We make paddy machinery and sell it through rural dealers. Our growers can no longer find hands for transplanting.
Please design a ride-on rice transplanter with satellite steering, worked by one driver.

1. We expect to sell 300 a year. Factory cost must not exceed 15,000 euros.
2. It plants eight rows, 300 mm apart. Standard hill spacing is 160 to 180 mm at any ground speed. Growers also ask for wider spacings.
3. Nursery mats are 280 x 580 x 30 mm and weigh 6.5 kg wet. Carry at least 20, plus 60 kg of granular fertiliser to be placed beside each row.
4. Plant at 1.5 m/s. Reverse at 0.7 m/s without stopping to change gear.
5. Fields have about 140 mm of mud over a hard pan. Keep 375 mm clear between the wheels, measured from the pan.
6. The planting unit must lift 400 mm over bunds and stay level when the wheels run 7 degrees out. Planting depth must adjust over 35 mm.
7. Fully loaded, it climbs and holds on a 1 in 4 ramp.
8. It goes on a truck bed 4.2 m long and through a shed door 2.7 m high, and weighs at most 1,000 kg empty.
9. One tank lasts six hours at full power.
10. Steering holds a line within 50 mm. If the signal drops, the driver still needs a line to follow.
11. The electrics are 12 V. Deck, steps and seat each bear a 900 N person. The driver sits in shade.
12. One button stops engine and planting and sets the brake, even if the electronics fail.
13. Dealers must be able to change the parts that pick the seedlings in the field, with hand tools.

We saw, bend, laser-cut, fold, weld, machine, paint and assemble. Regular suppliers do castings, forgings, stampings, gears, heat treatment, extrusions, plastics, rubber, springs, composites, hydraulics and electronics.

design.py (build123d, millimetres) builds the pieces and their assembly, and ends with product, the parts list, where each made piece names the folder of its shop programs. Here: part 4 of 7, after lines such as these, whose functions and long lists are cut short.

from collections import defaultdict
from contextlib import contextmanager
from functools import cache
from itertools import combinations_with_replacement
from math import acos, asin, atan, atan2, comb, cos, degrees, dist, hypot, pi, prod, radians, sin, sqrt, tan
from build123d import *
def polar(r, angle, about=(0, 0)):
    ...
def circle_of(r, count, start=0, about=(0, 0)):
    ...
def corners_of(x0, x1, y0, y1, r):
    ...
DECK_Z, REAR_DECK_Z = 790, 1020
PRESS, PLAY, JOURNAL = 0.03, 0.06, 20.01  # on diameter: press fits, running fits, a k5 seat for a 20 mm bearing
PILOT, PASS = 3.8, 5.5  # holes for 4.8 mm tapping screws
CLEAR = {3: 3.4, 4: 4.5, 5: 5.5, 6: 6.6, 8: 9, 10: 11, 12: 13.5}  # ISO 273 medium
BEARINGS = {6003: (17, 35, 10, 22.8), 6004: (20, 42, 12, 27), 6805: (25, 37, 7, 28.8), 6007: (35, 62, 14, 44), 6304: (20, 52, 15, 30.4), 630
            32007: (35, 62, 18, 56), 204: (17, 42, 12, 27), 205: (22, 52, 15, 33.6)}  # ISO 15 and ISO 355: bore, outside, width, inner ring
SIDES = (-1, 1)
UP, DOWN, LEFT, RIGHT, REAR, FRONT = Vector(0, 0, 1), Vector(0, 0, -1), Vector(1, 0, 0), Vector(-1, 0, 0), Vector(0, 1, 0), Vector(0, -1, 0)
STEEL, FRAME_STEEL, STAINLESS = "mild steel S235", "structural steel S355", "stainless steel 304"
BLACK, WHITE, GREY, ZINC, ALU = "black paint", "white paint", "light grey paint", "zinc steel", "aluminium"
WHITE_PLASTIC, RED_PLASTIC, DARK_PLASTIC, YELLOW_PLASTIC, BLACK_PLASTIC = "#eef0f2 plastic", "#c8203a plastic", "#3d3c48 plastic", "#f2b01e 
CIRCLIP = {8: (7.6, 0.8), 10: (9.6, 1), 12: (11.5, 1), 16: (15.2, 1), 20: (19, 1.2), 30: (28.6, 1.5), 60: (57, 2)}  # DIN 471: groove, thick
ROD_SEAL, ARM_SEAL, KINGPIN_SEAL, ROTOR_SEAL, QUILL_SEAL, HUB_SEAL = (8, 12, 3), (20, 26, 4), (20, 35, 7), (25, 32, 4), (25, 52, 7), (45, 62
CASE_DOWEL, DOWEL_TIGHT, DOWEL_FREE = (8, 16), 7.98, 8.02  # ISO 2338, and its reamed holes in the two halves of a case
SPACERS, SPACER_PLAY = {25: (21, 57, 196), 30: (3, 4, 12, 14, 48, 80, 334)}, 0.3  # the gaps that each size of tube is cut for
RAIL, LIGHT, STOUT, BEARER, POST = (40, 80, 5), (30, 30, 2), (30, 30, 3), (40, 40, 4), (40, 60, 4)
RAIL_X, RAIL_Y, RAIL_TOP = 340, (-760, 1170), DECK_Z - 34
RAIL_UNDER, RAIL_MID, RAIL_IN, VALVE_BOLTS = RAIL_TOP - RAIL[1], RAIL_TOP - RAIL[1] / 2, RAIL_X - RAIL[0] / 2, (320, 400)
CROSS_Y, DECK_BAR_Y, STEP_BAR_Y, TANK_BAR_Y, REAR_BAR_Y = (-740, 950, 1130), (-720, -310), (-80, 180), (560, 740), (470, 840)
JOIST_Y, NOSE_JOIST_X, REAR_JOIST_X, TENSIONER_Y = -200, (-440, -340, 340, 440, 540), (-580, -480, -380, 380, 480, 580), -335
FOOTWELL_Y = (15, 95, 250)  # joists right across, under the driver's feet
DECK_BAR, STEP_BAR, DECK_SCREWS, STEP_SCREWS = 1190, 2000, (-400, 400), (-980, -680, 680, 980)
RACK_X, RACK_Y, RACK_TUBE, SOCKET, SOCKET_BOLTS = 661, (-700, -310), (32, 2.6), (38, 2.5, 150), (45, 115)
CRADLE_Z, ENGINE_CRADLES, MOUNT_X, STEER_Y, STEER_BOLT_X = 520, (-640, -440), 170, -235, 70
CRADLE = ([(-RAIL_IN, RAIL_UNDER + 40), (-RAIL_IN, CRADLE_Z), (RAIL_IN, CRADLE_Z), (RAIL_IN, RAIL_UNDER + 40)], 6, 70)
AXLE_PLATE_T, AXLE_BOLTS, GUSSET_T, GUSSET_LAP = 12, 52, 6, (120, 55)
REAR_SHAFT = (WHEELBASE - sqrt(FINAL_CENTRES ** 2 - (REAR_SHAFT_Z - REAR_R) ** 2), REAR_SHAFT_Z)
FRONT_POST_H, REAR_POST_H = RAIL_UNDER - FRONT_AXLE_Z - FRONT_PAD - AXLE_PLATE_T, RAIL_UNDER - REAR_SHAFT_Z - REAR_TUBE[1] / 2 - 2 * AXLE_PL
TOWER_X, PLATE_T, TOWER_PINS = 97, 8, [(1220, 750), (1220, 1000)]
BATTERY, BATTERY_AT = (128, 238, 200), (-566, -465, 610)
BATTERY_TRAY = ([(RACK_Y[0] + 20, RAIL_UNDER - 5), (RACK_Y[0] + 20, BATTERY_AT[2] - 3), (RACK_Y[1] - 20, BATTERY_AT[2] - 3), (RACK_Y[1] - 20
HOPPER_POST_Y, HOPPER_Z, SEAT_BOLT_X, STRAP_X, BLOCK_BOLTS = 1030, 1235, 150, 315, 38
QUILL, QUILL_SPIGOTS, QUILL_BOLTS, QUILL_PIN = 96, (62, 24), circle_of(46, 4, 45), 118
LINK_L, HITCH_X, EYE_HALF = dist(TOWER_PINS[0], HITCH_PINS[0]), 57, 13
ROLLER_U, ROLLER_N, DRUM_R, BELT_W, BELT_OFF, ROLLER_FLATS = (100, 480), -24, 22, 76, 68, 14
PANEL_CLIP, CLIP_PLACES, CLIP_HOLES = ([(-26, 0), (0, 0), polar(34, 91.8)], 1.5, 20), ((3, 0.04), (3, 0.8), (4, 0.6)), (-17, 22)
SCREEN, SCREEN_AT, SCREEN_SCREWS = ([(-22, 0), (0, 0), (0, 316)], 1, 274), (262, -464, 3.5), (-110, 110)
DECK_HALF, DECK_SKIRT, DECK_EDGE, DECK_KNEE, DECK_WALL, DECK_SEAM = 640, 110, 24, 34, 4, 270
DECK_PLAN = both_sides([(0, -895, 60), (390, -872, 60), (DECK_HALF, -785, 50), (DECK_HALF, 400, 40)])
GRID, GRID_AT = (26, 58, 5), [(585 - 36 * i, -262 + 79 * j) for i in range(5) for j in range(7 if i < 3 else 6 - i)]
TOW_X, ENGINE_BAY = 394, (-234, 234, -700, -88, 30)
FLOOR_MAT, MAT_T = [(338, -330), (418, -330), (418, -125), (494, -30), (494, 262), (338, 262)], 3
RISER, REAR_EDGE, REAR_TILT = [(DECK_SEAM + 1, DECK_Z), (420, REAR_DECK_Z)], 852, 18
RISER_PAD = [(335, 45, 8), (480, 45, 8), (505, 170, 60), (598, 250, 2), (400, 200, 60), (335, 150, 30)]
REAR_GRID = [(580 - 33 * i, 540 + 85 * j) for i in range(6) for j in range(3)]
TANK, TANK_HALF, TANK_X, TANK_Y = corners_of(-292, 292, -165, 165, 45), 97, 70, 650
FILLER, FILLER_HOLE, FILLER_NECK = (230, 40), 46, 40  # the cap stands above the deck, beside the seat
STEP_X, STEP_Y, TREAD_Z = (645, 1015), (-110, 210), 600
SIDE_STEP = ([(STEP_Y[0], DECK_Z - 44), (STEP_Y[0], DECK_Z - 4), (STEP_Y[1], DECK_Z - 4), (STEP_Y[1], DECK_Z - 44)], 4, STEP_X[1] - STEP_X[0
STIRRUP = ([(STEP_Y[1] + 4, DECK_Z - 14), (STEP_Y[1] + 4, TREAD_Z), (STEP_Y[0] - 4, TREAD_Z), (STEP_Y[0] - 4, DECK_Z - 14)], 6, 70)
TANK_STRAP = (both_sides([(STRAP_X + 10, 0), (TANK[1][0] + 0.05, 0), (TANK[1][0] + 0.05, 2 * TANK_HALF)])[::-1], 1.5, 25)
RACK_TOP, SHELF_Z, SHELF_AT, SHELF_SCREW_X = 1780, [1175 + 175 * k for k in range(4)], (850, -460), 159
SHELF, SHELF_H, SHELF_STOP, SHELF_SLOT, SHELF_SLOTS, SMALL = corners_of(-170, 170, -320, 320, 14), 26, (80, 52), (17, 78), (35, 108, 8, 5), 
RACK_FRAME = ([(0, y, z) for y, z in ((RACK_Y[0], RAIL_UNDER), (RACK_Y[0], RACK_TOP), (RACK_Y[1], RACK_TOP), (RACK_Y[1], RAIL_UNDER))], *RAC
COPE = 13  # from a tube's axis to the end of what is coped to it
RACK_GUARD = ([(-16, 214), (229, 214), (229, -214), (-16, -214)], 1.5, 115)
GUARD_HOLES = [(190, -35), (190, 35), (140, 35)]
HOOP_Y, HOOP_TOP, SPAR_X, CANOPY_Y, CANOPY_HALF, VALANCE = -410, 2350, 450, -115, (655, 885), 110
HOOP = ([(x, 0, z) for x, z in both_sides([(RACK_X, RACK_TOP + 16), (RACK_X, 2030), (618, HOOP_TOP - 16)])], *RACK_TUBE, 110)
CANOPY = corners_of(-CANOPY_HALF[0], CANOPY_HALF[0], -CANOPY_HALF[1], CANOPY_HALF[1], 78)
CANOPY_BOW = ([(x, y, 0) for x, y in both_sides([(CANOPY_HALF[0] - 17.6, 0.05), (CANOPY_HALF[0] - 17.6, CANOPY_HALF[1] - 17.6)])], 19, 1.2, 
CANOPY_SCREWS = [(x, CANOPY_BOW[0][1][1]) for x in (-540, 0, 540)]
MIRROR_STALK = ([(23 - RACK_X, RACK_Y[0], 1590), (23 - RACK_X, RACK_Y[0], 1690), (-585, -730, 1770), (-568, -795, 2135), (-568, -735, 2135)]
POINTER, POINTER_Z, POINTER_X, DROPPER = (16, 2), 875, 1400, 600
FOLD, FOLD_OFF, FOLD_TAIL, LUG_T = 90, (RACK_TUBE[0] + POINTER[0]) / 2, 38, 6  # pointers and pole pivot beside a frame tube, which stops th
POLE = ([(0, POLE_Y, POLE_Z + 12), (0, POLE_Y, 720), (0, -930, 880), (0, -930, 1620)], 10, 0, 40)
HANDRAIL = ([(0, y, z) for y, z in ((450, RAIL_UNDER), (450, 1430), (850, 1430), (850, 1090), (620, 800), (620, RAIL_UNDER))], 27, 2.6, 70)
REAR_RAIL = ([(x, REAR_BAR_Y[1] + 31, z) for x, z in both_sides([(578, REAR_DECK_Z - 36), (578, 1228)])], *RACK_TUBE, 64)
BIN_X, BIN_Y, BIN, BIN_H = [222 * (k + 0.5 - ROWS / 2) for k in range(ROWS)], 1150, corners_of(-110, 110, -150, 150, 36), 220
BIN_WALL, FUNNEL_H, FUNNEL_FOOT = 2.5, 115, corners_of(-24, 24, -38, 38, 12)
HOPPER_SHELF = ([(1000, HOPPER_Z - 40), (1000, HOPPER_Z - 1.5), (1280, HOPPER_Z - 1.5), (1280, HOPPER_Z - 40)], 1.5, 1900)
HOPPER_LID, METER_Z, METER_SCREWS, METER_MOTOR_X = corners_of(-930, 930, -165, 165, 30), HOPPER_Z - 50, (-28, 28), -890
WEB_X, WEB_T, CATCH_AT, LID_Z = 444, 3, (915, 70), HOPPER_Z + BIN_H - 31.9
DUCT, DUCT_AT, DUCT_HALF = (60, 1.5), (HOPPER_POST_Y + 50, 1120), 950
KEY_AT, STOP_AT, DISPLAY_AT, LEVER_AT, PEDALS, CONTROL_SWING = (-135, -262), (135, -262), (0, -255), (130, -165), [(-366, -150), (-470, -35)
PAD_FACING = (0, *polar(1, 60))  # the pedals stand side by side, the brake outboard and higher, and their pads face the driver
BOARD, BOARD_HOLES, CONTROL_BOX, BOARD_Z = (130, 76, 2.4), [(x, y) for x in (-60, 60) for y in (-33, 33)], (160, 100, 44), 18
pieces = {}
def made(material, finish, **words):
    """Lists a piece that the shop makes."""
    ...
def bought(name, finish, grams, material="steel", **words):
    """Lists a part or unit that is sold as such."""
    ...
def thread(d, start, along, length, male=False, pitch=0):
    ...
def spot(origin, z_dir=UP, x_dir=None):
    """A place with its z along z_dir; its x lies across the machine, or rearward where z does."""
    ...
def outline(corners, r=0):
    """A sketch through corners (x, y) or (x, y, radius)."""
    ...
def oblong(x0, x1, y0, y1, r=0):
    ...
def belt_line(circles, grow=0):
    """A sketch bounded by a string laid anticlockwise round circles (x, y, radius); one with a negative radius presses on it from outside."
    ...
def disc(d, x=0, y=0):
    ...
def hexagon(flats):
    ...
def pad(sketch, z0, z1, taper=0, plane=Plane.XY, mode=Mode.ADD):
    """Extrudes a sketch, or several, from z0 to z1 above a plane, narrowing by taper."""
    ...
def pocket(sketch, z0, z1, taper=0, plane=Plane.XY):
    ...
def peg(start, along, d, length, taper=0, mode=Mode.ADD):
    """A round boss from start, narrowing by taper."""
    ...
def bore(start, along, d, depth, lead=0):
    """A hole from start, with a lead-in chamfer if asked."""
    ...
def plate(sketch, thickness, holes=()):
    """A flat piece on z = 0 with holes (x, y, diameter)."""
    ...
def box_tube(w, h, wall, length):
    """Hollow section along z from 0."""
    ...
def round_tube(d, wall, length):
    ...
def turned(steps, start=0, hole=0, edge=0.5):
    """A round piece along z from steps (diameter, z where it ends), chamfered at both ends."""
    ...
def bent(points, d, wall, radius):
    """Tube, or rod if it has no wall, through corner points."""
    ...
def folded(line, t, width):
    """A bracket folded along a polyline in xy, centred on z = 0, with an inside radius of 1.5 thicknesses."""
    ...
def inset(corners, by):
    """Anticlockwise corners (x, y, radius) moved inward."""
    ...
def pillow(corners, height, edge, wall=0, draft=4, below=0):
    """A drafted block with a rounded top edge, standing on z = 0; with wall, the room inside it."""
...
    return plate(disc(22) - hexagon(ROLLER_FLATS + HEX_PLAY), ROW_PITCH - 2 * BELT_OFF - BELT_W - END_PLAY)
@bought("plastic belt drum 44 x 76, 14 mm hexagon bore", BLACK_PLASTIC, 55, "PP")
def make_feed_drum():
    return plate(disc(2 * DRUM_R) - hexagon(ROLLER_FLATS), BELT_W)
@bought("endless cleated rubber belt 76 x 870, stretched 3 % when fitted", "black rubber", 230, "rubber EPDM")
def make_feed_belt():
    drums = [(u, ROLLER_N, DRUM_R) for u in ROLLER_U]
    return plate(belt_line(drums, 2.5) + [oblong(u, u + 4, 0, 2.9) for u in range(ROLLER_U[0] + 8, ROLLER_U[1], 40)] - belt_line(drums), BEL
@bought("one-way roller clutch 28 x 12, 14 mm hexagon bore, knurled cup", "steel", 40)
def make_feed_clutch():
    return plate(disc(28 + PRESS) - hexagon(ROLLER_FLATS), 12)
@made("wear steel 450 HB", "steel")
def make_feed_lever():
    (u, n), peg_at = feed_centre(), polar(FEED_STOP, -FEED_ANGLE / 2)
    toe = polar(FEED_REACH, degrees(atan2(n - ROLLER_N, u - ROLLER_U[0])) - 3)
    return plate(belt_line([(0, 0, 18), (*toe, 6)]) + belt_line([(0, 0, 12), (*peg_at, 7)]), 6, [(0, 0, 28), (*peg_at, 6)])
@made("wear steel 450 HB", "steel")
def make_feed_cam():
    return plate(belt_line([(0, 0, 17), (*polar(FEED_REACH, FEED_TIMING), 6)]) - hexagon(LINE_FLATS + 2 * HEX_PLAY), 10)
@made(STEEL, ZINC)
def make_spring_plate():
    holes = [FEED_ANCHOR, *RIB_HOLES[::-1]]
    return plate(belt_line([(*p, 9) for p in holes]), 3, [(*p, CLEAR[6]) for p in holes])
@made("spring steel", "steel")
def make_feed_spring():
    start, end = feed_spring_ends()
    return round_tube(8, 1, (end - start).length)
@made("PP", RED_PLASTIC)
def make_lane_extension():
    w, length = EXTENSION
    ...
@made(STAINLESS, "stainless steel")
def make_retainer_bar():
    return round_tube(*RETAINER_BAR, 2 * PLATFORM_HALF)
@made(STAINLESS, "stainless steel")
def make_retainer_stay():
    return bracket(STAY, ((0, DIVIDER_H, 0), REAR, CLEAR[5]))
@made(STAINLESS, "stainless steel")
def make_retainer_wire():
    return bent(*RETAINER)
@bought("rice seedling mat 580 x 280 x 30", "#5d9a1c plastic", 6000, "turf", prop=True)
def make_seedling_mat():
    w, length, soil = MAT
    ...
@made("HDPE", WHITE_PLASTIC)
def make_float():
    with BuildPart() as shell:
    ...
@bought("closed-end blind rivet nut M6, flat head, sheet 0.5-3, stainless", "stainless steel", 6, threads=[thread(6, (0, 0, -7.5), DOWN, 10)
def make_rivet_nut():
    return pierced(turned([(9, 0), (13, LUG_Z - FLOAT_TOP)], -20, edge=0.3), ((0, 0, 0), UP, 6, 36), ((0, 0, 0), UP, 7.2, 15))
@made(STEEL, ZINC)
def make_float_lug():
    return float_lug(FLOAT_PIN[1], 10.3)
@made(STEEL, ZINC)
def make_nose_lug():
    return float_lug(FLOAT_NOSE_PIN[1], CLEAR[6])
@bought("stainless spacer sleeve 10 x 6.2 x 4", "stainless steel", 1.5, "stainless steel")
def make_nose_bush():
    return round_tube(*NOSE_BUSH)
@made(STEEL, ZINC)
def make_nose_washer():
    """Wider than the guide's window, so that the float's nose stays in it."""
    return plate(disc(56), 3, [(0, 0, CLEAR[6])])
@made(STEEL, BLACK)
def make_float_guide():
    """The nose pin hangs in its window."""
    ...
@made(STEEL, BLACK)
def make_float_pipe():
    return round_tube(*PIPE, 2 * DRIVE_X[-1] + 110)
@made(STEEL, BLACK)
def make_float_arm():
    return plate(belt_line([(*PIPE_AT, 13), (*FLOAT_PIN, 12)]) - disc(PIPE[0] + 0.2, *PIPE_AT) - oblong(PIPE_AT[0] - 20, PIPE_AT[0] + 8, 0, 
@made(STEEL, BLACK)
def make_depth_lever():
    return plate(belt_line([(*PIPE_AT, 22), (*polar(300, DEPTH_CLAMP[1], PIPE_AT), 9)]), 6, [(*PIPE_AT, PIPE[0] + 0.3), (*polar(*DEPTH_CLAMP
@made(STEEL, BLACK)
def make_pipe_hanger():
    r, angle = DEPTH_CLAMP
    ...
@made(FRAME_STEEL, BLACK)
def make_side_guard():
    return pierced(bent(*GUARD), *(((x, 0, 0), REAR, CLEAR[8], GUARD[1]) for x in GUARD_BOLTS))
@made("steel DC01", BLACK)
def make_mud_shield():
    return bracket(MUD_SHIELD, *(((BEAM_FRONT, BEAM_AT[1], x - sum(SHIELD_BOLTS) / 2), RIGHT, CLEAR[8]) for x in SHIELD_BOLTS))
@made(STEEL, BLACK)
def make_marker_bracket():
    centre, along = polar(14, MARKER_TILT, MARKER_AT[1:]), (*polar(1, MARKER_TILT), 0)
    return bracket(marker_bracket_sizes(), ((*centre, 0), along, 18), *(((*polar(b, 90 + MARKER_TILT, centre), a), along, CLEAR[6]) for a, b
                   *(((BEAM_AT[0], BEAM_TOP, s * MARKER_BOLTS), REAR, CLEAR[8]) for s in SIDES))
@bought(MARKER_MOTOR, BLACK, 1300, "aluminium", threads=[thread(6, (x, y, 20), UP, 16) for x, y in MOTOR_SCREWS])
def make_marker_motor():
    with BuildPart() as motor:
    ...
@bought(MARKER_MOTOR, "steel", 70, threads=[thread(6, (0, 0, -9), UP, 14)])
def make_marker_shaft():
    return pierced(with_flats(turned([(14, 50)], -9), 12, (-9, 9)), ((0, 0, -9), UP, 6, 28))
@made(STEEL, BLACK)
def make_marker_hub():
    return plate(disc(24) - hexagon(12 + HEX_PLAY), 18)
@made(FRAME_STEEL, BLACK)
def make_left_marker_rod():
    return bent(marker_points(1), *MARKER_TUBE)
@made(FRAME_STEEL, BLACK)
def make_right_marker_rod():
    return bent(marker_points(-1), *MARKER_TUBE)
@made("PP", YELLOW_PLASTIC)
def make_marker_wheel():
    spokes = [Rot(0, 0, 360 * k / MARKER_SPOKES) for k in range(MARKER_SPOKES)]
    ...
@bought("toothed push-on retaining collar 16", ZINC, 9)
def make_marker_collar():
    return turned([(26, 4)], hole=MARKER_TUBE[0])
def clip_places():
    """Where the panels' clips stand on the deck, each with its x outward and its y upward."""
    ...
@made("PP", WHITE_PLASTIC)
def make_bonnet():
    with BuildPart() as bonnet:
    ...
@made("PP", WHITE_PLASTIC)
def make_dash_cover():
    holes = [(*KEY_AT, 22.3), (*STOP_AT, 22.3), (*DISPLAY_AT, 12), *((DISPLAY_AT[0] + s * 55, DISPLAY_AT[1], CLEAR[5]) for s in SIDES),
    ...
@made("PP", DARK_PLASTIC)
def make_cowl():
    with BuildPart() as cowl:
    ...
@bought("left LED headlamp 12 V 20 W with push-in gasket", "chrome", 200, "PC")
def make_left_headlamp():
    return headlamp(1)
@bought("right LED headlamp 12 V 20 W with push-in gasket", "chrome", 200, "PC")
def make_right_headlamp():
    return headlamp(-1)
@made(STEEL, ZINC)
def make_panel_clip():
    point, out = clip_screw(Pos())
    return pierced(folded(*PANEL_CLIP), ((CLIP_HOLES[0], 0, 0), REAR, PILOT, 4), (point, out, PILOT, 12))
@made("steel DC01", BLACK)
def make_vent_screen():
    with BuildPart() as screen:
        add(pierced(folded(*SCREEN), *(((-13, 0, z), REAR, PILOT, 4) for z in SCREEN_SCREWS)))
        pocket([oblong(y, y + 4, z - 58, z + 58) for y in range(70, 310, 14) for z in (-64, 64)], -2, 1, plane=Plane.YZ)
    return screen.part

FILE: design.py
# ---------------------------------------------------------------- Decks, tank and seat


def deck_grid():
    w, length, r = GRID
    return [Pos(s * x, y) * oblong(-w / 2, w / 2, -length / 2, length / 2, r) for s in SIDES for x, y in GRID_AT]


def deck_notches():
    x, y, _ = BATTERY_AT
    return [oblong(-24, 24, -915, -862, 12), oblong(-665, x + BATTERY[0] / 2 + 28, y - BATTERY[1] / 2 - 6, y + BATTERY[1] / 2 + 6, 12), *(oblong(s * TOW_X - 18, s * TOW_X + 18, -895, -825, 12) for s in SIDES),
            *(Pos(s * 636, bar) * oblong(-32, 32, -19, 19, 11) for s in SIDES for bar in STEP_BAR_Y)]


def screen_place(s):
    x, y, splay = SCREEN_AT
    return spot((s * x, y, 0), Vector(s * sin(radians(splay)), cos(radians(splay))) * -s, LEFT * s)


def panel_screws():
    return [*(where(p, CLIP_HOLES[0], 0, 0) for p in clip_places()), *(where(screen_place(s), -13, 0, z) for s in SIDES for z in SCREEN_SCREWS)]


@made("ASA", WHITE_PLASTIC)
def make_front_deck():
    holes = [*((x, y) for x in DECK_SCREWS for y in DECK_BAR_Y + STEP_BAR_Y), *((p.X, p.Y) for p in panel_screws()), *((x, y + 18 * k) for x, y in PEDALS for k in (-1, 0, 1))]
    with BuildPart() as deck:
        add(tray(DECK_PLAN, DECK_SKIRT, DECK_EDGE, DECK_WALL))
        split(bisect_by=Plane.XZ.offset(-DECK_SEAM))
        pocket([*deck_grid(), *deck_notches(), oblong(*ENGINE_BAY), *(disc(PASS, *p) for p in holes)], -1, DECK_SKIRT + 1)
    return deck.part


def rear_deck_place():
    """The rear deck is drawn over its plug at a tilt, so that its skirt rises to clear the wheels."""
    return Pos(0, *RISER[0]) * Rot(REAR_TILT, 0, 0) * Pos(0, 0, -DECK_SKIRT)


def on_rear_deck(x, y, z=REAR_DECK_Z):
    return where(rear_deck_place().inverse(), x, y, z)

@cache
def rear_deck_body(wall=0, below=0):
    foot, knee, tail = (on_rear_deck(0, *p) for p in (*RISER, (REAR_EDGE, REAR_DECK_Z)))
    half = DECK_HALF - wall + below * tan(radians(4))
    with BuildPart() as body:
        pad(oblong(-half, half, -80, tail.Y + 80, 55), -below, 400, 4)
        for a, b in ((foot, knee), (knee, tail)):
            split(bisect_by=Plane(spot(a, (b - a).cross(LEFT))).offset(wall))
        fillet(body.edges().filter_by(Axis.X).sort_by(Axis.Z)[-1], DECK_KNEE - wall)
        fillet([e for e in body.edges() if min(v.Z for v in e.vertices()) > 1 and (abs(e.center().X) > 300 or not 0 < e.center().Y < tail.Y)], DECK_EDGE - wall)
    return body.part


def rear_deck_openings(s):
    """Each opening on side s, with the height of the deck there."""
    places = [(oblong(-9, 9, -28, 28, 8), s * x, y) for x, y in REAR_GRID] + [(disc(90), TANK_X + FILLER[0], TANK_Y + FILLER[1])] * (s > 0)
    return [(Pos(x, on_rear_deck(x, y).Y) * shape, on_rear_deck(x, y).Z) for shape, x, y in places]


def rear_deck(s):
    """The halves meet under the seat"""
    up = heading(rear_deck_place().inverse(), 0, 0, 1)
    with BuildPart() as deck:
        add(rear_deck_body())
        add(rear_deck_body(DECK_WALL, 1), mode=Mode.SUBTRACT)
        pad(oblong(0.5 * s, 700 * s, 0, on_rear_deck(0, REAR_EDGE).Y), 0, 400, mode=Mode.INTERSECT)
        pocket([shape for shape, _ in rear_deck_openings(s)], 100, 400)
    return pierced(deck.part, *((on_rear_deck(s * x, y), up, d, 12) for y in REAR_BAR_Y for x, d in ((DECK_SCREWS[1], PASS), (SEAT_BOLT_X, CLEAR[8]))))


@made("ASA", WHITE_PLASTIC)
def make_left_rear_deck():
    return rear_deck(1)


@made("ASA", WHITE_PLASTIC)
def make_right_rear_deck():
    return rear_deck(-1)


@made("rubber EPDM", "#8e3a44 plastic")
def make_floor_mat():
    return plate(outline(FLOOR_MAT, 12), MAT_T, [*((DECK_SCREWS[1], y, 11) for y in (DECK_BAR_Y[1], *STEP_BAR_Y)), *((-x, y + 18 * k, PASS) for x, y in PEDALS for k in (-1, 0, 1))])


@made("rubber EPDM", "#8e2434 plastic")
def make_riser_pad():
    return plate(outline(RISER_PAD), MAT_T)


@made(STEEL, BLACK)
def make_tow_stub():
    return box_tube(*LIGHT, 90)


@made(STEEL, BLACK)
def make_tow_eye():
    return plate(outline([(-780, -15), (-780, 15), (-862, 62), (-886, -36), (-830, -36)], 8), PLATE_T, [(-856, -4, 28)])


@made(FRAME_STEEL, WHITE)
def make_side_step():
    middle, top = sum(STEP_X) / 2, SIDE_STEP[0][1][1]
    with BuildPart() as step:
        add(bracket(SIDE_STEP, *(((y, top, s * (x - middle)), REAR, PASS) for y in STEP_BAR_Y for s, x in zip(SIDES, (STEP_SCREWS[2],) * 2))))
        pocket([Pos(z, y) * oblong(-34, 34, -20, 20, 6) for z in (-92, 0, 92) for y in (-34, 22, 78, 134)], top, top + SIDE_STEP[1], plane=Plane.ZX)
    return step.part


@made(FRAME_STEEL, WHITE)
def make_stirrup():
    return folded(*STIRRUP)


@cache
def tank_body(wall=0):
    with BuildPart() as body:
        add(pillow(TANK, TANK_HALF, 28, wall, 2))
        mirror(about=Plane.XY)
    return body.part


@made("HDPE", WHITE_PLASTIC)
def make_fuel_tank():
    with BuildPart() as tank:
        add(tank_body())
        add(tank_body(4), mode=Mode.SUBTRACT)
        bore((*FILLER, TANK_HALF), DOWN, FILLER_HOLE, 6)
    return tank.part


@bought("top-hat tank grommet for a 46 mm hole, 40 mm bore", "black rubber", 10, "rubber NBR")
def make_tank_grommet():
    """Its wall is squeezed by a sixth."""
    return turned([(FILLER_HOLE + 1.2, 0), (58, 2.5)], -9, 40)


@bought("barbed filler neck 40 with vented cap, fuel pick-up, return and level sender", BLACK_PLASTIC, 120, "PA6")
def make_filler_cap():
    return turned([(10, -12), (40.05, 0), (52, FILLER_NECK), (66, FILLER_NECK + 26)], 10 - 2 * TANK_HALF, edge=2)


@made(STEEL, ZINC)
def make_tank_strap():
    return bracket(TANK_STRAP, *(((s * STRAP_X, 0, 0), REAR, PASS) for s in SIDES))


@bought("vinyl tractor seat with slide rails and presence switch", "#26262a plastic", 8000, "foam", threads=[thread(8, (s * SEAT_BOLT_X, y, 0), UP, 23) for s in SIDES for y in REAR_BAR_Y])
def make_seat():
    with BuildPart() as seat:
        pad([oblong(s * SEAT_BOLT_X - 16, s * SEAT_BOLT_X + 16, REAR_BAR_Y[0] - 20, REAR_BAR_Y[1] + 12, 4) for s in SIDES], 5, 45)
        pad([Pos(s * SEAT_BOLT_X, y) * oblong(-15, 15, -11, 11, 3) for s in SIDES for y in REAR_BAR_Y], 0, 5)
        add(Pos(0, 0, 42) * pillow(corners_of(-225, 225, 350, 770, 80), 95, 40))
        add(Pos(0, 770, 70) * Rot(80, 0, 0) * pillow([(-220, 0, 50), (220, 0, 50), (190, 410, 100), (-190, 410, 100)], 90, 38))
        with Locations([(s * SEAT_BOLT_X, y) for s in SIDES for y in REAR_BAR_Y]):
            bore((0, 0, 0), UP, 8, 25)
    return seat.part


# ---------------------------------------------------------------- Racks, canopy and sighting rods


@made(STEEL, WHITE)
def make_rack_frame():
    return pierced(bent(*RACK_FRAME), *(((0, y, RAIL_UNDER + z), REAR, CLEAR[8], 34) for y in RACK_Y for z in SOCKET_BOLTS))


@made(FRAME_STEEL, WHITE)
def make_shelf_arm():
    """Coped to the frame's tube."""
    reach = SHELF_AT[0] - RACK_X
    return pierced(cross_bar(SMALL, 2 * (reach - COPE), (-SHELF_SCREW_X, SHELF_SCREW_X)), ((0, 0, -reach), REAR, RACK_TUBE[0] + 0.1, 40))


@made(STEEL, WHITE)
def make_rack_guard():
    return pierced(folded(*RACK_GUARD), *(((0, 0, s * (SOCKET_BOLTS[1] - SOCKET_BOLTS[0]) / 2), REAR, CLEAR[8], 440) for s in SIDES), *(((x, 0, z), REAR, CLEAR[8], 440) for x, z in GUARD_HOLES))


@made("PP", RED_PLASTIC)
def make_shelf():
    (w, length), (half_x, half_y, _) = SHELF_SLOT, SHELF[2]
    with BuildPart() as shelf:
        pad(outline(SHELF), 0, SHELF_H, 1)
        pocket(outline(inset(SHELF, 3.5)), SHELF_H, 3, 1)
        with GridLocations(2 * half_x - SHELF_STOP[0] - 30, 2 * half_y - 4, 2, 2):
            add(Solid.extrude_taper(Face.make_rect(SHELF_STOP[0], 2.8).moved(Pos(0, 0, SHELF_H)), UP * (SHELF_STOP[1] - SHELF_H), 0.6))
        pocket([place * oblong(-w / 2, w / 2, -length / 2, length / 2, 8) for place in GridLocations(*SHELF_SLOTS)], 0, 3)
        pocket([disc(PASS, s * SHELF_SCREW_X, y - SHELF_AT[1]) for s in SIDES for y in RACK_Y], 0, 3)
    return shelf.part


@bought("nursery tray 600 x 300 x 32", BLACK_PLASTIC, 550, "PP", prop=True)
def make_nursery_tray():
    with BuildPart() as box:
        pad(oblong(-149, 149, -299, 299, 6), 0, 32)
        pocket(oblong(-141, 141, -291, 291), 2, 32)
    return box.part


@made(STEEL, BLACK)
def make_hoop_socket():
    tube, under = RACK_TUBE[0], RACK_TUBE[0] / 2 - COPE + 3
    return pierced(Pos(0, 0, -under) * round_tube(*SOCKET[:2], SOCKET[2] + under), ((0, 0, -tube / 2), REAR, tube + 0.1, 40), *(((0, 0, z), REAR, CLEAR[8], 40) for z in SOCKET_BOLTS))


@made(STEEL, GREY)
def make_canopy_hoop():
    top = HOOP_TOP - RACK_TUBE[0] / 2
    return pierced(bent(*HOOP), *(((s * RACK_X, 0, RACK_TOP + 16 + z), REAR, CLEAR[8], 34) for s in SIDES for z in SOCKET_BOLTS),
                   *(((s * 50, 0, top), REAR, CLEAR[6], 34) for s in SIDES))


@made(FRAME_STEEL, GREY)
def make_canopy_spar():
    half = CANOPY_BOW[0][1][1] - CANOPY_BOW[1] / 2
    return cross_bar(SMALL, 2 * half)


@made(STEEL, GREY)
def make_spar_gusset():
    """Astride the hoop, beside a spar."""
    r = RACK_TUBE[0] / 2 + 0.05
    return plate(outline([(-90, 32), (-90, 18), (-30, -10), (30, -10), (140, 18), (140, 32)], 4) - belt_line([(0, 0, r), (0, -20, r)]), LUG_T)


@made(STEEL, GREY)
def make_canopy_bow():
    return pierced(bent(*CANOPY_BOW), *(((x, y, CANOPY_BOW[1] / 2), UP, PILOT, 6) for x, y in CANOPY_SCREWS))


@made("fabric", "#8fe0a0 plastic")
def make_canopy():
    return pierced(tray(CANOPY, VALANCE, 10.5, 1), *(((x, s * y, VALANCE), UP, PASS, 6) for s in SIDES for x, y in CANOPY_SCREWS))


@made(FRAME_STEEL, BLACK)
def make_mirror_stalk():
    return bent(*MIRROR_STALK)


@bought("rear-view mirror 240 x 145 with its clamp for a 14 mm stalk", BLACK_PLASTIC, 600, "PP")
def make_mirror():
    with BuildPart() as head:
        add(pillow(corners_of(-120, 120, -72, 72, 30), 28, 16))
        peg((0, 0, 27), UP, 50, 14, 30)
        bore((0, 0, 21), UP, MIRROR_STALK[1], 21)
        pocket(oblong(-113, 113, -65, 65, 23), 0, 2)
    return head.part


@made(FRAME_STEEL, BLACK)
def make_side_pointer():
    length = POINTER_X - RACK_X - FOLD_OFF
    return pierced(Pos(0, 0, -FOLD_TAIL) * round_tube(*POINTER, length + FOLD_TAIL + 15), ((0, 0, 0), REAR, 6.2, 17), ((0, 0, length), REAR, 6.2, 17))


@made(STEEL, BLACK)
def make_pivot_lug():
    """Under a tube that pivots about z; the frame tube stands on +x."""
    reach = FOLD_OFF * sqrt(2)
    with BuildPart() as lug:
        pad((belt_line([(0, 0, 17), (reach, 0, 14)]) & oblong(-20, reach - 10, -20, 20)) - disc(RACK_TUBE[0] + 0.1, reach) - disc(6.2), -POINTER[0] / 2 - LUG_T, -POINTER[0] / 2)
    return lug.part


@made(STEEL, BLACK)
def make_pole_foot():
    return pierced(Pos(0, 0, -FOLD_TAIL) * round_tube(POINTER[0], 2.9, 2 * FOLD_TAIL + 4), ((0, 0, 0), LEFT, 6.2, 17))


@bought("yellow glass-fibre rod 6 x 600 with ball end", YELLOW_PLASTIC, 45, "GRP")
def make_dropper():
    with BuildPart() as rod:
        add(turned([(6, 12)], 26 - DROPPER))
        with Locations((0, 0, 26 - DROPPER)):
            Sphere(14)
    return rod.part


@made(FRAME_STEEL, BLACK)
def make_centre_pole():
    return bent(*POLE)


@made("aluminium 6061-T6", "#f2b01e paint")
def make_pole_tip():
    with BuildPart() as tip:
        revolve(Plane.XZ * outline([(0, 0), (9, 0), (12, 12), (12, 60), (7, 157), (0, 157)]), Axis.Z)
        bore((0, 0, 0), UP, POLE[1] + 0.2, 32)
    return tip.part


# ---------------------------------------------------------------- Fertiliser applicator


@made(FRAME_STEEL, WHITE)
def make_handrail():
    return bent(*HANDRAIL)


@made(STEEL, WHITE)
def make_rear_rail():
    return bent(*REAR_RAIL)


@made(STEEL, WHITE)
def make_hopper_post():
    return box_tube(*BEARER, HOPPER_Z - HOPPER_SHELF[1] - RAIL_TOP)


@made(STEEL, WHITE)
def make_hopper_shelf():
    under = HOPPER_Z - HOPPER_SHELF[1]
    return pierced(folded(*HOPPER_SHELF), *(((BIN_Y, under, x), REAR, 36, 4) for x in BIN_X), *(((BIN_Y + y, under, x), REAR, CLEAR[5], 4) for x in (*BIN_X, METER_MOTOR_X) for y in METER_SCREWS),
                   *(((BIN_Y + s * CATCH_AT[1], under, s * CATCH_AT[0]), REAR, CLEAR[6], 4) for s in SIDES), *(((HOPPER_SHELF[0][0][0], HOPPER_Z - 22, x), LEFT, CLEAR[8], 8) for x in BIN_X))


@made(STEEL, WHITE)
def make_hopper_web():
    """Stands on the air duct and carries the shelf's overhang."""
    (front, top), (back, _), (y, z) = *HOPPER_SHELF[0][1:3], DUCT_AT
    shape = outline([(front + 6, top), (front + 6, top - 25), (y - 36, z + 8), (y + 44, z + 8), (back - 6, top - 25), (back - 6, top)], 3)
    return plate(shape - disc(DUCT[0] + 0.1, y, z), WEB_T, [(BIN_Y, METER_Z, 24)])


@bought("over-centre catch with adjustable hook, 220 reach", ZINC, 140)
def make_lid_catch():
    x, top = HOPPER_LID[1][0] + 1 - CATCH_AT[0], LID_Z + 34 - HOPPER_Z
    with BuildPart() as catch:
        pad(outline([(-12, 0), (x + 2, 0), (x + 2, 30), (x + 12, 40), (x + 6, 110), (x + 2, 110), (x + 2, top + 2), (-8, top + 2), (-8, top), (x, top), (x, 2), (-12, 2)]), -9, 9, plane=Plane.XZ)
        bore((0, 0, 0), UP, CLEAR[6], 2)
    return catch.part


@made(STEEL, WHITE)
def make_air_duct():
    return pierced(Pos(0, 0, -DUCT_HALF) * round_tube(*DUCT, 2 * DUCT_HALF), *(((DUCT[0] / 2, 0, x), LEFT, 20, 20) for x in BIN_X), ((0, 0, DUCT_HALF - 12), LEFT, PILOT, DUCT[0]))


@bought("ribbed tube plug 60", BLACK_PLASTIC, 30, "LDPE")
def make_duct_plug():
    return turned([(DUCT[0] - 2 * DUCT[1] + PRESS, 0), (DUCT[0], 4)], -10)


def bin_openings():
    return [disc(36), *(disc(CLEAR[5], 0, y) for y in METER_SCREWS)]


@made("PP", "#4a4e5c plastic")
def make_hopper_bin():
    with BuildPart() as hopper:
        add(tray(BIN, BIN_H, 22, BIN_WALL, 2))
        pocket(bin_openings(), BIN_H - 3, BIN_H)
    return hopper.part


def funnel_body(wall=0, below=0):
    """Upside down, like its bin, with its rim on z = 0."""
    rim, top = inset(BIN, BIN_WALL + 0.3 + (BIN_H - BIN_WALL - FUNNEL_H) * tan(radians(2))), FUNNEL_H - wall
    level = lambda z: inset([tuple(a + (b - a) * z / FUNNEL_H for a, b in zip(*pair)) for pair in zip(rim, FUNNEL_FOOT)], 1.2 * wall)
    with BuildPart() as body:
        loft([Pos(0, 0, z) * outline(level(z)) for z in (-below, top)], ruled=True)
    return body.part


@made("PP", "#4a4e5c plastic")
def make_bin_funnel():
    """Leads the last of the granules to the meter."""
    with BuildPart() as funnel:
        add(funnel_body())
        add(funnel_body(BIN_WALL, 1), mode=Mode.SUBTRACT)
        pocket(bin_openings(), FUNNEL_H - 3, FUNNEL_H)
    return funnel.part


@made("ASA", "#c9d0e0 plastic")
def make_hopper_lid():
    return tray(HOPPER_LID, 34, 12, 2)


METER, METER_MOTOR = "fluted-roller fertiliser meter with air venturi", "worm gear motor 12 V 40 W, 8 N m at 40 rpm, with CAN driver"
METER_THREADS = [thread(5, (y, HOPPER_Z - HOPPER_SHELF[1] - METER_Z, 0), FRONT, 10) for y in METER_SCREWS]


def meter_block():
    """Round a shaft along z, with its y upward."""
    top = HOPPER_Z - HOPPER_SHELF[1] - METER_Z
    return pierced(Pos(0, 0, -30) * plate(oblong(-36, 36, -36, top, 3), 60), *(((y, top, 0), REAR, 5, 22) for y in METER_SCREWS))


@bought(METER, "#d8d8d2 plastic", 350, "PA6", threads=METER_THREADS)
def make_meter_housing():
    air = DUCT_AT[1] - METER_Z
    with BuildPart() as housing:
        add(meter_block())
        peg((0, -30, 0), FRONT, 40, 52)
        peg((DUCT_AT[0] + 24 - BIN_Y, air, 0), LEFT, 19.8, 95)
    return pierced(housing.part, ((0, 0, 0), UP, 44.3, 40.4), ((0, 0, 0), UP, 22.2, 60), ((0, air + 62, 0), REAR, 30, 140), ((0, air, 0), LEFT, 15, 120))


@bought(METER, WHITE_PLASTIC, 70, "acetal (POM)")
def make_meter_roller():
    with BuildPart() as roller:
        add(turned([(22, -20), (44, 20), (22, 30)], -30))
        pocket([hexagon(ROLLER_FLATS), *(disc(10, *p) for p in circle_of(21, 8))], -30, 30)
    return roller.part


@bought(METER_MOTOR, BLACK, 1200, "aluminium", threads=METER_THREADS)
def make_meter_motor():
    with BuildPart() as motor:
        add(meter_block())
        peg((8, -30, 0), FRONT, 52, 110)
        bore((0, 0, -20.2), UP, 24.1, 60)
    return motor.part


@bought(METER_MOTOR, "steel", 120)
def make_meter_coupling():
    with BuildPart() as hub:
        add(turned([(24, 34)], -20))
        pocket(hexagon(ROLLER_FLATS), 0, 34)
    return hub.part


@made("aluminium 6061-T6", ALU)
def make_meter_shaft():
    return plate(hexagon(ROLLER_FLATS), BIN_X[-1] + 35 - METER_MOTOR_X)


@bought("radial blower 12 V 150 W with inlet guard, 57 mm outlet", WHITE_PLASTIC, 2600, "PP")
def make_blower():
    """Crush ribs on its outlet take up the scatter of the duct's bore"""
    with BuildPart() as blower:
        add(spot((0, 0, 150), LEFT) * turned([(240, 45), (90, 130)], -45, edge=14))
        peg((0, 0, -25), UP, DUCT[0] - 2 * DUCT[1] + PRESS, 80)
        bore((0, 0, -25), UP, 50, 120)
        bore((-36, 0, 150), LEFT, 200, 72)
        bore((-45, 0, 150), LEFT, 70, 10)
        bore((-30, 0, -12), LEFT, 5, 60)
    return blower.part


# ---------------------------------------------------------------- Controls and electrics

CONTROL = "rotary Hall control unit 12 V with CAN, and its friction lever or sprung pedal"


def wedge(half):
    return outline([(0, 0), polar(15, 90 - half), (0, 16), polar(15, 90 + half)])


@bought(CONTROL, BLACK_PLASTIC, 90, "PA6", threads=[thread(5, (0, s * 18, -20), UP, 14) for s in SIDES])
def make_control_base():
    with BuildPart() as base:
        pad(oblong(-25, 25, -20, 21, 3), -15, 15, plane=Plane.YZ)
        bore((-15, 0, 0), LEFT, 10.1, 30)
        pocket(scale(wedge(CONTROL_SWING + 15), 1.15, mode=Mode.PRIVATE, about=(0, 0, 0)), -5.1, 5.1, plane=Plane.YZ)
        for s in SIDES:
            bore((0, s * 18, -20), UP, 5, 15)
    return base.part


def control_lever(s, reach, end, grip, facing=None):
    """A lever that leaves its base toward s * x; its vane meets the base at both ends of its swing."""
    knee = Vector(s * reach, 0, 0)
    with BuildPart() as lever:
        add(bent([(-s * 14, 0, 0), knee, end], 10, 0, 12))
        pad(wedge(15), -5, 5, plane=Plane.YZ)
        add(spot(end, facing or Vector(end) - knee) * grip)
    return lever.part


@bought(CONTROL, "#f07a28 plastic", 150)
def make_speed_lever():
    return control_lever(1, 34, (120, 100, 14), turned([(22, -8), (44, 22)], -20, edge=7))


@bought(CONTROL, YELLOW_PLASTIC, 140)
def make_planting_lever():
    return control_lever(-1, 34, (-100, 70, 14), turned([(30, 45)], -35, edge=6))


@bought(CONTROL, "#f07a28 plastic", 200)
def make_speed_pedal():
    return control_lever(-1, 30, (-22, 0, 75), Pos(0, 0, -5) * pillow(corners_of(-28, 28, -55, 55, 10), 10, 4), PAD_FACING)


@bought(CONTROL, BLACK_PLASTIC, 160)
def make_brake_pedal():
    return control_lever(-1, 30, (-35, -55, 115), Pos(0, 0, -5) * pillow(corners_of(-42, 42, -30, 30, 10), 10, 4), PAD_FACING)


SWITCH_THREAD = [thread(22, (0, 0, 0), DOWN, 13, True)]


@bought("key switch 12 V 30 A, off, run and start, 22 mm", BLACK_PLASTIC, 45, "PA6", threads=SWITCH_THREAD)
def make_key_switch():
    with BuildPart() as switch:
        add(turned([(20, -13), (22, 0), (29.5, 6)], -36))
        pad(oblong(-11, 11, -2, 2), 6, 30)
    return switch.part


@bought("emergency stop button 22 mm, 40 mm head, twist release, 2 NC", "red plastic", 56, "PA6", threads=SWITCH_THREAD)
def make_stop_button():
    return turned([(20, -13), (22, 0), (29.5, 11), (20, 20), (40, 39)], -47, edge=2)


@bought("panel nut M22 x 1.5, 27 across flats", ZINC, 8, threads=[thread(22, (0, 0, 0), UP, 5)])
def make_panel_nut():
    return plate(hexagon(27), 5, [(0, 0, 22)])


@bought("sealed CAN instrument display 12 V 5 W with guidance keys and buzzer", BLACK_PLASTIC, 280, "PC", threads=[thread(5, (s * 55, 0, 0), UP, 14) for s in SIDES])
def make_display():
    return pierced(pillow(corners_of(-90, 90, -42, 42, 12), 20, 4), *(((s * 55, 0, 0), UP, 5, 30) for s in SIDES))


@bought("starter battery 12 V 45 Ah, JIS B24", "#2c2c30 plastic", 11500, "lead and PP")
def make_battery():
    w, length, h = BATTERY
    with BuildPart() as battery:
        pad(oblong(-w / 2, w / 2, -length / 2, length / 2, 6), 0, h)
        with Locations((38, -92), (38, 92)):
            peg((0, 0, h), UP, 15, 22, 3)
    return battery.part


@bought("rubber battery strap 25 with buckle", "black rubber", 30, "rubber EPDM")
def make_battery_strap():
    half = BATTERY_TRAY[2] / 2
    return plate(oblong(-half - 1.5, half + 1.5, -4.5, BATTERY[2] + 1.5, 1.5) - oblong(-half, half, -3, BATTERY[2]), 25)


@bought("sealed fuse and relay box: 125 A main fuse, two 120 A drive relays in series with weld monitor, solid-state brake relay, run, starter, lamp, blower and three clutch relays, twelve blade fuses", BLACK_PLASTIC, 420, "PA6", threads=[thread(6, (x, 0, 0), UP, 10) for x in (-12, 12)])
def make_fuse_box():
    return pierced(pillow(corners_of(-55, 55, -19, 19, 7), 90, 3, draft=1), *(((x, 0, 0), UP, 6, 22) for x in (-12, 12)))


ENCLOSURE = "die-cast enclosure 160 x 100 x 47, IP67, with lid and two glands"
LID_SCREWS = [(x, y) for x in (-73, 73) for y in (-43, 43)]


@bought(ENCLOSURE, ALU, 420, "aluminium", threads=[*(thread(3, (*p, BOARD_Z), DOWN, 8) for p in BOARD_HOLES), *(thread(4, (*p, CONTROL_BOX[2]), DOWN, 10) for p in LID_SCREWS), *(thread(8, (s * 40, 0, 0), UP, 14) for s in SIDES)])
def make_controller_box():
    w, length, h = CONTROL_BOX
    with BuildPart() as box:
        pad(oblong(-w / 2, w / 2, -length / 2, length / 2, 7), 0, h)
        pocket(oblong(2.5 - w / 2, w / 2 - 2.5, 2.5 - length / 2, length / 2 - 2.5, 5), 2.5, h)
        for places, d, top, size, start, depth in ((BOARD_HOLES, 7, BOARD_Z, 3, BOARD_Z - 9, 9), (LID_SCREWS, 11, h, 4, h - 11, 11), ([(-40, 0), (40, 0)], 16, 15, 8, 0, 14)):
            with Locations(places):
                peg((0, 0, 0), UP, d, top)
                bore((0, 0, start), UP, size, depth)
        bore((-w / 2, 0, 34), LEFT, 13, w)
    return box.part


@bought("lid for the 160 x 100 enclosure, with gasket", ALU, 125, "aluminium")
def make_controller_lid():
    w, length, _ = CONTROL_BOX
    return plate(oblong(-w / 2, w / 2, -length / 2, length / 2, 7), 3, [(*p, CLEAR[4]) for p in LID_SCREWS])


@made("FR4", "green")
def make_controller_board():
    return plate(oblong(-BOARD[0] / 2, BOARD[0] / 2, -BOARD[1] / 2, BOARD[1] / 2), BOARD[2], [(*p, 3.2) for p in BOARD_HOLES])


@bought("RTK satellite receiver with antenna and inertial unit, 12 V 6 W, CAN", WHITE_PLASTIC, 900, "PC", threads=[thread(6, (s * 50, 0, 12), FRONT, 12) for s in SIDES])
def make_satellite_receiver():
    with BuildPart() as dome:
        pad(oblong(-80, 80, -160, 0, 20), 0, 24)
        add(Pos(0, -80, 24) * pillow(corners_of(-76, 76, -76, 76, 60), 24, 18))
    return pierced(dome.part, *(((s * 50, 0, 12), REAR, 6, 26) for s in SIDES))


@bought("planter sensor: two-axis inclinometer and ultrasonic float height, 12 V 2 W, CAN", BLACK_PLASTIC, 160, "PA6")
def make_planter_sensor():
    with BuildPart() as sensor:
        add(plate(oblong(-40, 40, -12, 12, 6), 4, [(s * 30, 0, PASS) for s in SIDES]))
        pad(oblong(-20, 20, -70, 20, 6), 0, 30)
        peg((0, -52, 0), DOWN, 26, 30)
    return sensor.part


# ---------------------------------------------------------------- Placing: each copy is fitted once, in the order of assembly

at, bodies, order = defaultdict(list), {"chassis": []}, []
joins, joints, couples, loops, followers, springs, stops, drives, cables = ([] for _ in range(9))
bench, moving, axes = [order], ["chassis"], {}


def side_on(x, centre, angle=0, s=1):
    """A place on a cross shaft at centre (y, z), with its z toward s * x and its x at angle from rearward."""
    return spot((x, *centre), LEFT * s, (0, *polar(1, angle)))


def where(place, *point):
    return (place * Pos(*point)).position


def heading(place, *way):
    return where(place, *way) - place.position


def fit(name, place, way=UP, travel=150, body=None, **joined):
    """Places a copy that comes in from way; without one, it comes with the copy before. joined: the copies that it is welded, pressed or clamped to."""
    at[name].append(place)
    copy = f"{name}-{len(at[name])}"
    bodies.setdefault(body or moving[-1], []).append(copy)
    if way is None:
        bench[-1][-1]["put"].append(copy)
    else:
        bench[-1].append({"put": [copy], **({"in_place": way} if isinstance(way, str) else {"from": list(way), "travel": travel})})
    for kind, others in joined.items():
        join(copy, others, kind)
    return copy


def join(copy, others, kind="press"):
    joins.extend([copy, other, kind] for other in ([others] if isinstance(others, str) else others))


def then(*moves, back=1):
    """The last copy's way in has these further moves, counted from its place outward."""
    step = bench[-1][-back]
    step["path"] = [list(Vector(step.pop("from")) * step.pop("travel")), *map(list, moves)]


def coming(name, skip=0):
    return f"{name}-{len(at.get(name, ())) + 1 + skip}"


def last(name):
    return coming(name, -1)


@contextmanager
def group(name, way=UP, travel=200):
    """What is fitted inside is built on the bench, and then comes in as one."""
    bench.append([])
    yield
    steps = bench.pop()
    bench[-1] += [{"group": name, "steps": steps}, {"put": [f"@{name}"], "from": list(way), "travel": travel}]


@contextmanager
def on(body):
    moving.append(body)
    yield
    moving.pop()


def joint(name, point, axis, kind="hinge", parent=None, **words):
    """A joint, and the body of the same name that it moves."""
    joints.append({"name": name, "type": kind, "on": parent or moving[-1], "moves": name, "at": list(point), "axis": list(axis), **words})
    axes[name] = Vector(axis)
    return name


def couple(follower, driver, ratio, *between, **words):
    couples.append({"follows": follower, "drive": driver, **({"ratio": ratio} if ratio else {}), "between": list(between), **words})


def loop(a, b, point, axis, **words):
    loops.append({"between": [a, b], "at": list(point), "axis": list(axis), **words})


def meshed(a, teeth_a, angle, b, teeth_b):
    """The angle of a gear at b whose teeth lie in the gaps of one at a."""
    line = degrees(atan2(b[1] - a[1], b[0] - a[0]))
    return line + 180 + (180 - (angle - line) * teeth_a) / teeth_b

def standard(name, sold_as, place, way, travel, words=None, **joined):
    pieces[name] = {"bought": sold_as, **(words or {})}
    return fit(name, place, way, travel, **joined)


def cut_to_length(name, finish):
    """Lists one length of a sawn section."""
    pieces[name] = {"folder": name.lower().replace(" ", "_"), "material": STEEL, "finish": finish}
    return name


def spacer(d, centre, x0, x1, way, body, travel=240):
    """The fewest tubes that fill a gap on a cross shaft, and keep a gear in its place."""
    gap = round(abs(x1 - x0))
    stack = next(lengths for count in (1, 2, 3) for lengths in combinations_with_replacement(SPACERS[d], count) if sum(lengths) == gap)
    for k, length in enumerate(stack):
        middle = (x0 + x1) / 2 + way.X * (sum(stack[:k]) + (length - gap) / 2)
        fit(cut_to_length(f"Spacer {d}x{length}", "steel"), side_on(middle - (length - SPACER_PLAY) / 2, centre), way, travel, body)


def collar(flats, place, way, travel, shaft, body=None):
    return standard(f"Clamp collar {flats}", f"slit clamp collar with its screw, {flats} mm hexagon bore", place, way, travel, {"finish": ZINC, "material": "steel"}, body=body, clamp=shaft)


def shaft_seal(size, point, inward, way, housing):
    sold_as = "{} shaft seal {} x {} x {}, type AS, nbr".format("sliding" if size == ROD_SEAL else "rotary", *size)
    name = f"Shaft seal {size[0]}" + f"x{size[1]}" * (size in (ARM_SEAL, ROTOR_SEAL))
    return standard(name, sold_as, spot(point, inward), way, 40, {"finish": "black rubber", "material": "rubber NBR"}, press=housing)


def lock_nut(d, point, out, travel):
    return standard(f"Nut M{d}", f"ISO7040 M{d}", spot(point, out), out, travel)


def bolt(d, length, point, out, nut=0, washer=False):
    """A hexagon bolt whose head bears at point, with a lock nut that far behind it. Bolts and screws in tapped holes are set with thread locker."""
    point, out = Vector(point), Vector(out)
    if washer:
        standard(f"Washer M{d}", f"large washer ISO 7093 M{d}", spot(point, out), out, 10, {"finish": ZINC, "material": "steel"})
    copy = standard(f"Bolt M{d}x{length}", f"ISO4017 M{d}x{length}", spot(point + out * (washer * d / 4), out), out, length + 2)
    if nut:
        lock_nut(d, point - out * nut, -out, length - nut + 2)
    return copy


def screw(d, length, point, out):
    return standard(f"Screw M{d}x{length}", f"ISO4762 M{d}x{length}", spot(point, out), out, length + 2)


def set_screw(d, length, point, out):
    return standard(f"Set screw M{d}x{length}", f"ISO4026 M{d}x{length}", spot(point, out), out, length + 4)


def tapping_screw(point, out, length=13, d=4.8):
    return standard(f"Tapping screw {d}x{length}", f"TAPPING {d}x{length}", spot(point, out), out, length + 2)


def dowel(d, length, point, into, seat):
    return standard(f"Dowel {d}x{length}", f"hardened grooved pin ISO 8745 {d} x {length}", spot(point, into), -Vector(into), length + 2, {"finish": "steel", "material": "steel"}, press=seat)


def case_dowels(rim, centres, case):
    """Dowels that stand half out of a case's rim, and locate its other half."""
    for centre in centres:
        standard("Case dowel", "ISO2338 {}x{}".format(*CASE_DOWEL), rim * Pos(*centre, -CASE_DOWEL[1] / 2), heading(rim, 0, 0, 1), CASE_DOWEL[1], press=case)


def sealed_screw(d, length, point, out):
    standard(f"Bonded seal M{d}", f"bonded sealing washer M{d}", spot(point, out), out, 10, {"finish": ZINC, "material": "steel"})
    screw(d, length, Vector(point) + out, out)


def stud(d, length, point, out, seat):
    return standard(f"Stud {d}x{length}", f"hardened headed pin {d} x {length} with knurled end", spot(point, out), out, length + 2, {"finish": "steel", "material": "steel"}, press=seat)


def circlip(d, point, out, shaft):
    return standard(f"Circlip {d}", f"shaft circlip DIN 471 {d} x {CIRCLIP[d][1]}", spot(point, out), out, 8, {"finish": "blackened steel", "material": "spring steel", "flexible": True}, snap=shaft)


def pin(d, grip, point, out):
    """A headed pin through grip, from point, and its circlip."""
    copy = standard(f"Pin {d}x{grip}", f"hardened clevis pin {d} with circlip groove, grip {grip}", spot(point, out), out, grip + 8, {"finish": ZINC, "material": "steel"})
    circlip(d, Vector(point) - out * (grip + 0.35), -out, copy)
    return copy


def bearing(size, point, along, way, shaft, housing, corner=None):
    """A rolling bearing that reaches from point along its axis; shaft and housing are each (body, copy that it is pressed to, if any)."""
    d, outside, width, _ = BEARINGS[size]
    kind = "sealed hexagon-bore ball bearing" if size < 1000 else f"tapered roller bearing {size}," if size > 30000 else f"ball bearing {size}-2RS,"
    sold_as = f"BEARING {size}" if size in (6003, 6004, 6805) else f"{kind} {d} x {outside} x {width}"
    for ring, (body, seat), comes in (("Outer", housing, way), ("Inner", shaft, None)):
        standard(f"{ring} ring {size}", sold_as, spot(point, along, corner), comes, 60, {"finish": "steel", "material": "steel"}, body=body, press=seat or [])


def cable(d, *points, finish="black rubber"):
    """A cable or hose through points; a name among them is the body that carries those after it."""
    body, stations = "chassis", []
    for point in points:
        if isinstance(point, str):
            body = point
        else:
            stations.append((body, Vector(point)))
    legs = [(b[1] - a[1]).normalized() for a, b in zip(stations, stations[1:])]
    cables.append({"d": d, "finish": finish, "through": [[body, list(p), list((u + v).normalized())] for (body, p), u, v in zip(stations, [legs[0], *legs], [*legs, legs[-1]])]})


def fit_frame():
    """All that is welded to the frame, before it is coated."""
    rails = {s: fit("Frame rail", spot((s * RAIL_X, RAIL_Y[0], RAIL_MID), REAR)) for s in SIDES}
    both = list(rails.values())
    members = [fit("Cross member", side_on(0, (y, RAIL_MID)), weld=both) for y in CROSS_Y]
    for y, edge in zip((*ENGINE_CRADLES, STEER_Y), (-1, 1, -1)):
        cradle = fit("Cradle", spot((0, y, 0), FRONT), DOWN, weld=both)
        fit("Cradle beam", side_on(0, (y + edge * CRADLE[2] / 2, CRADLE_Z - BEARER[1] / 2)), DOWN, weld=cradle)
    for name, places in (("Deck bar", DECK_BAR_Y), ("Step bar", STEP_BAR_Y), ("Tank bar", TANK_BAR_Y)):
        for y in places:
            fit(name, side_on(0, (y, RAIL_TOP + LIGHT[1] / 2)), weld=both)
    for y in REAR_BAR_Y:
        posts = [fit("Deck post", Pos(s * RAIL_X, y, RAIL_TOP), weld=rails[s]) for s in SIDES]
        fit("Deck bar", side_on(0, (y, RAIL_TOP + REAR_DECK_Z - DECK_Z + LIGHT[1] / 2)), weld=posts)
    for places, (front, back), z, bars in ((NOSE_JOIST_X, DECK_BAR_Y, DECK_Z, (1, 2)), (REAR_JOIST_X, REAR_BAR_Y, REAR_DECK_Z, (3, 4))):
        for x in places:
            fit(cut_to_length(f"Joist {back - front - LIGHT[0]}", BLACK), spot((x, front + LIGHT[0] / 2, z - DECK_WALL - LIGHT[1] / 2), REAR), weld=[f"Deck bar-{k}" for k in bars])
    for y in FOOTWELL_Y:
        fit("Deck bar", side_on(0, (y, RAIL_TOP + LIGHT[1] / 2)), weld=both)
    for s in SIDES:
        fit(cut_to_length(f"Joist {DECK_BAR // 2 - RAIL_X + RAIL[0] // 2}", BLACK), side_on(s * RAIL_IN, (JOIST_Y, RAIL_TOP + LIGHT[1] / 2), 0, s), weld=rails[s])
        stub = fit("Tow stub", spot((s * (RAIL_X + 35), RAIL_Y[0] + 40, RAIL_MID), FRONT), LEFT * s, 20, weld=rails[s])
        fit("Tow eye", side_on(s * TOW_X - PLATE_T / 2, (0, RAIL_MID)), FRONT, weld=stub)
        feet = [fit("Rack bearer", side_on(s * RAIL_IN, (HANDRAIL[0][end][1], RAIL_UNDER - BEARER[1] / 2), 0, s), DOWN, weld=rails[s]) for end in (0, -1)]
        fit("Handrail", Pos(s * RACK_X, 0), weld=feet)
        fit("Ram cheek", side_on(s * EYE_HALF - PLATE_T * (s < 0), (0, 0)), weld=members[2])
        for y in RACK_Y:
            bearer = fit("Rack bearer", side_on(s * RAIL_IN, (y, RAIL_UNDER - BEARER[1] / 2), 0, s), DOWN, weld=rails[s])
            fit("Rack socket", Pos(s * RACK_X, y, RAIL_UNDER), weld=bearer)
        for end, y, drop in (("Front", 0, FRONT_POST_H), ("Rear", REAR_SHAFT[0], REAR_POST_H)):
            post = fit(f"{end} axle post", Pos(s * RAIL_X, y, RAIL_UNDER - drop), DOWN, weld=rails[s])
            foot = fit("Axle plate", Pos(s * RAIL_X, y, RAIL_UNDER - drop - AXLE_PLATE_T) * Rot(0, 0, 90), DOWN, weld=post)
            for k in SIDES:
                fit(f"{end} axle gusset", side_on(s * RAIL_X + k * RAIL[0] / 2 - GUSSET_T * (k < 0), (y, RAIL_UNDER)), LEFT * k, weld=[rails[s], post, foot])
        fit("Tower plate", side_on(s * TOWER_X - PLATE_T * (s < 0), (0, 0)), weld=members[1:])
    fit("Battery tray", side_on(BATTERY_AT[0], (0, 0)), DOWN, weld=["Rack bearer-3", "Rack bearer-4"])
    fit("Pivot lug", pole_pivot(), FRONT, weld=fit("Bumper", Pos(), DOWN, weld=members[0]))
    fit("Rear rail", Pos(), REAR, weld="Deck bar-4")
    posts = [fit("Hopper post", Pos(s * RAIL_X, HOPPER_POST_Y, RAIL_TOP), weld=rails[s]) for s in SIDES]
    duct = fit("Air duct", side_on(0, DUCT_AT), weld=posts)
    webs = [fit("Hopper web", side_on(s * WEB_X - WEB_T / 2, (0, 0)), weld=duct) for s in SIDES]
    fit("Hopper shelf", side_on(0, (0, 0)), weld=posts + webs)


def bevel_place(apex, axis, mate, teeth=0):
    """A bevel gear with a tooth toward its mate, or a gap if its teeth are counted."""
    return spot(apex, axis, mate) * Rot(0, 0, 180 / teeth if teeth else 0)


def fit_quill(name, gear, place, back, spigot):
    """A bevel pinion on its shaft and bearings, bolted into a case; place is the gear's."""
    out, point = heading(place, 0, 0, 1), lambda z: where(place, 0, 0, back + z)
    square = spot(point(0), out)
    with group(f"{name} quill {len(at['Quill'])}", out, 130):
        quill = fit("Quill", square if spigot == QUILL_SPIGOTS[0] else spot(point(QUILL), -out))
        shaft_seal(QUILL_SEAL, point(QUILL - 19), -out, out, quill)
        for z, along in ((0.5, out), (QUILL - 0.5, -out)):
            bearing(6305, point(z), along, -along, (name, coming("Quill shaft")), ("chassis", quill))
        shaft = fit("Quill shaft", place * Pos(0, 0, back), out, body=name)
        pinion = fit(gear, place, -out, 30, name, press=shaft)
    over = fit_clutch(square) if name == "power take-off" else 0
    for x, y in QUILL_BOLTS:
        bolt(8, 25 + over, where(square, x, y, spigot + 10 + over), out)
    return pinion
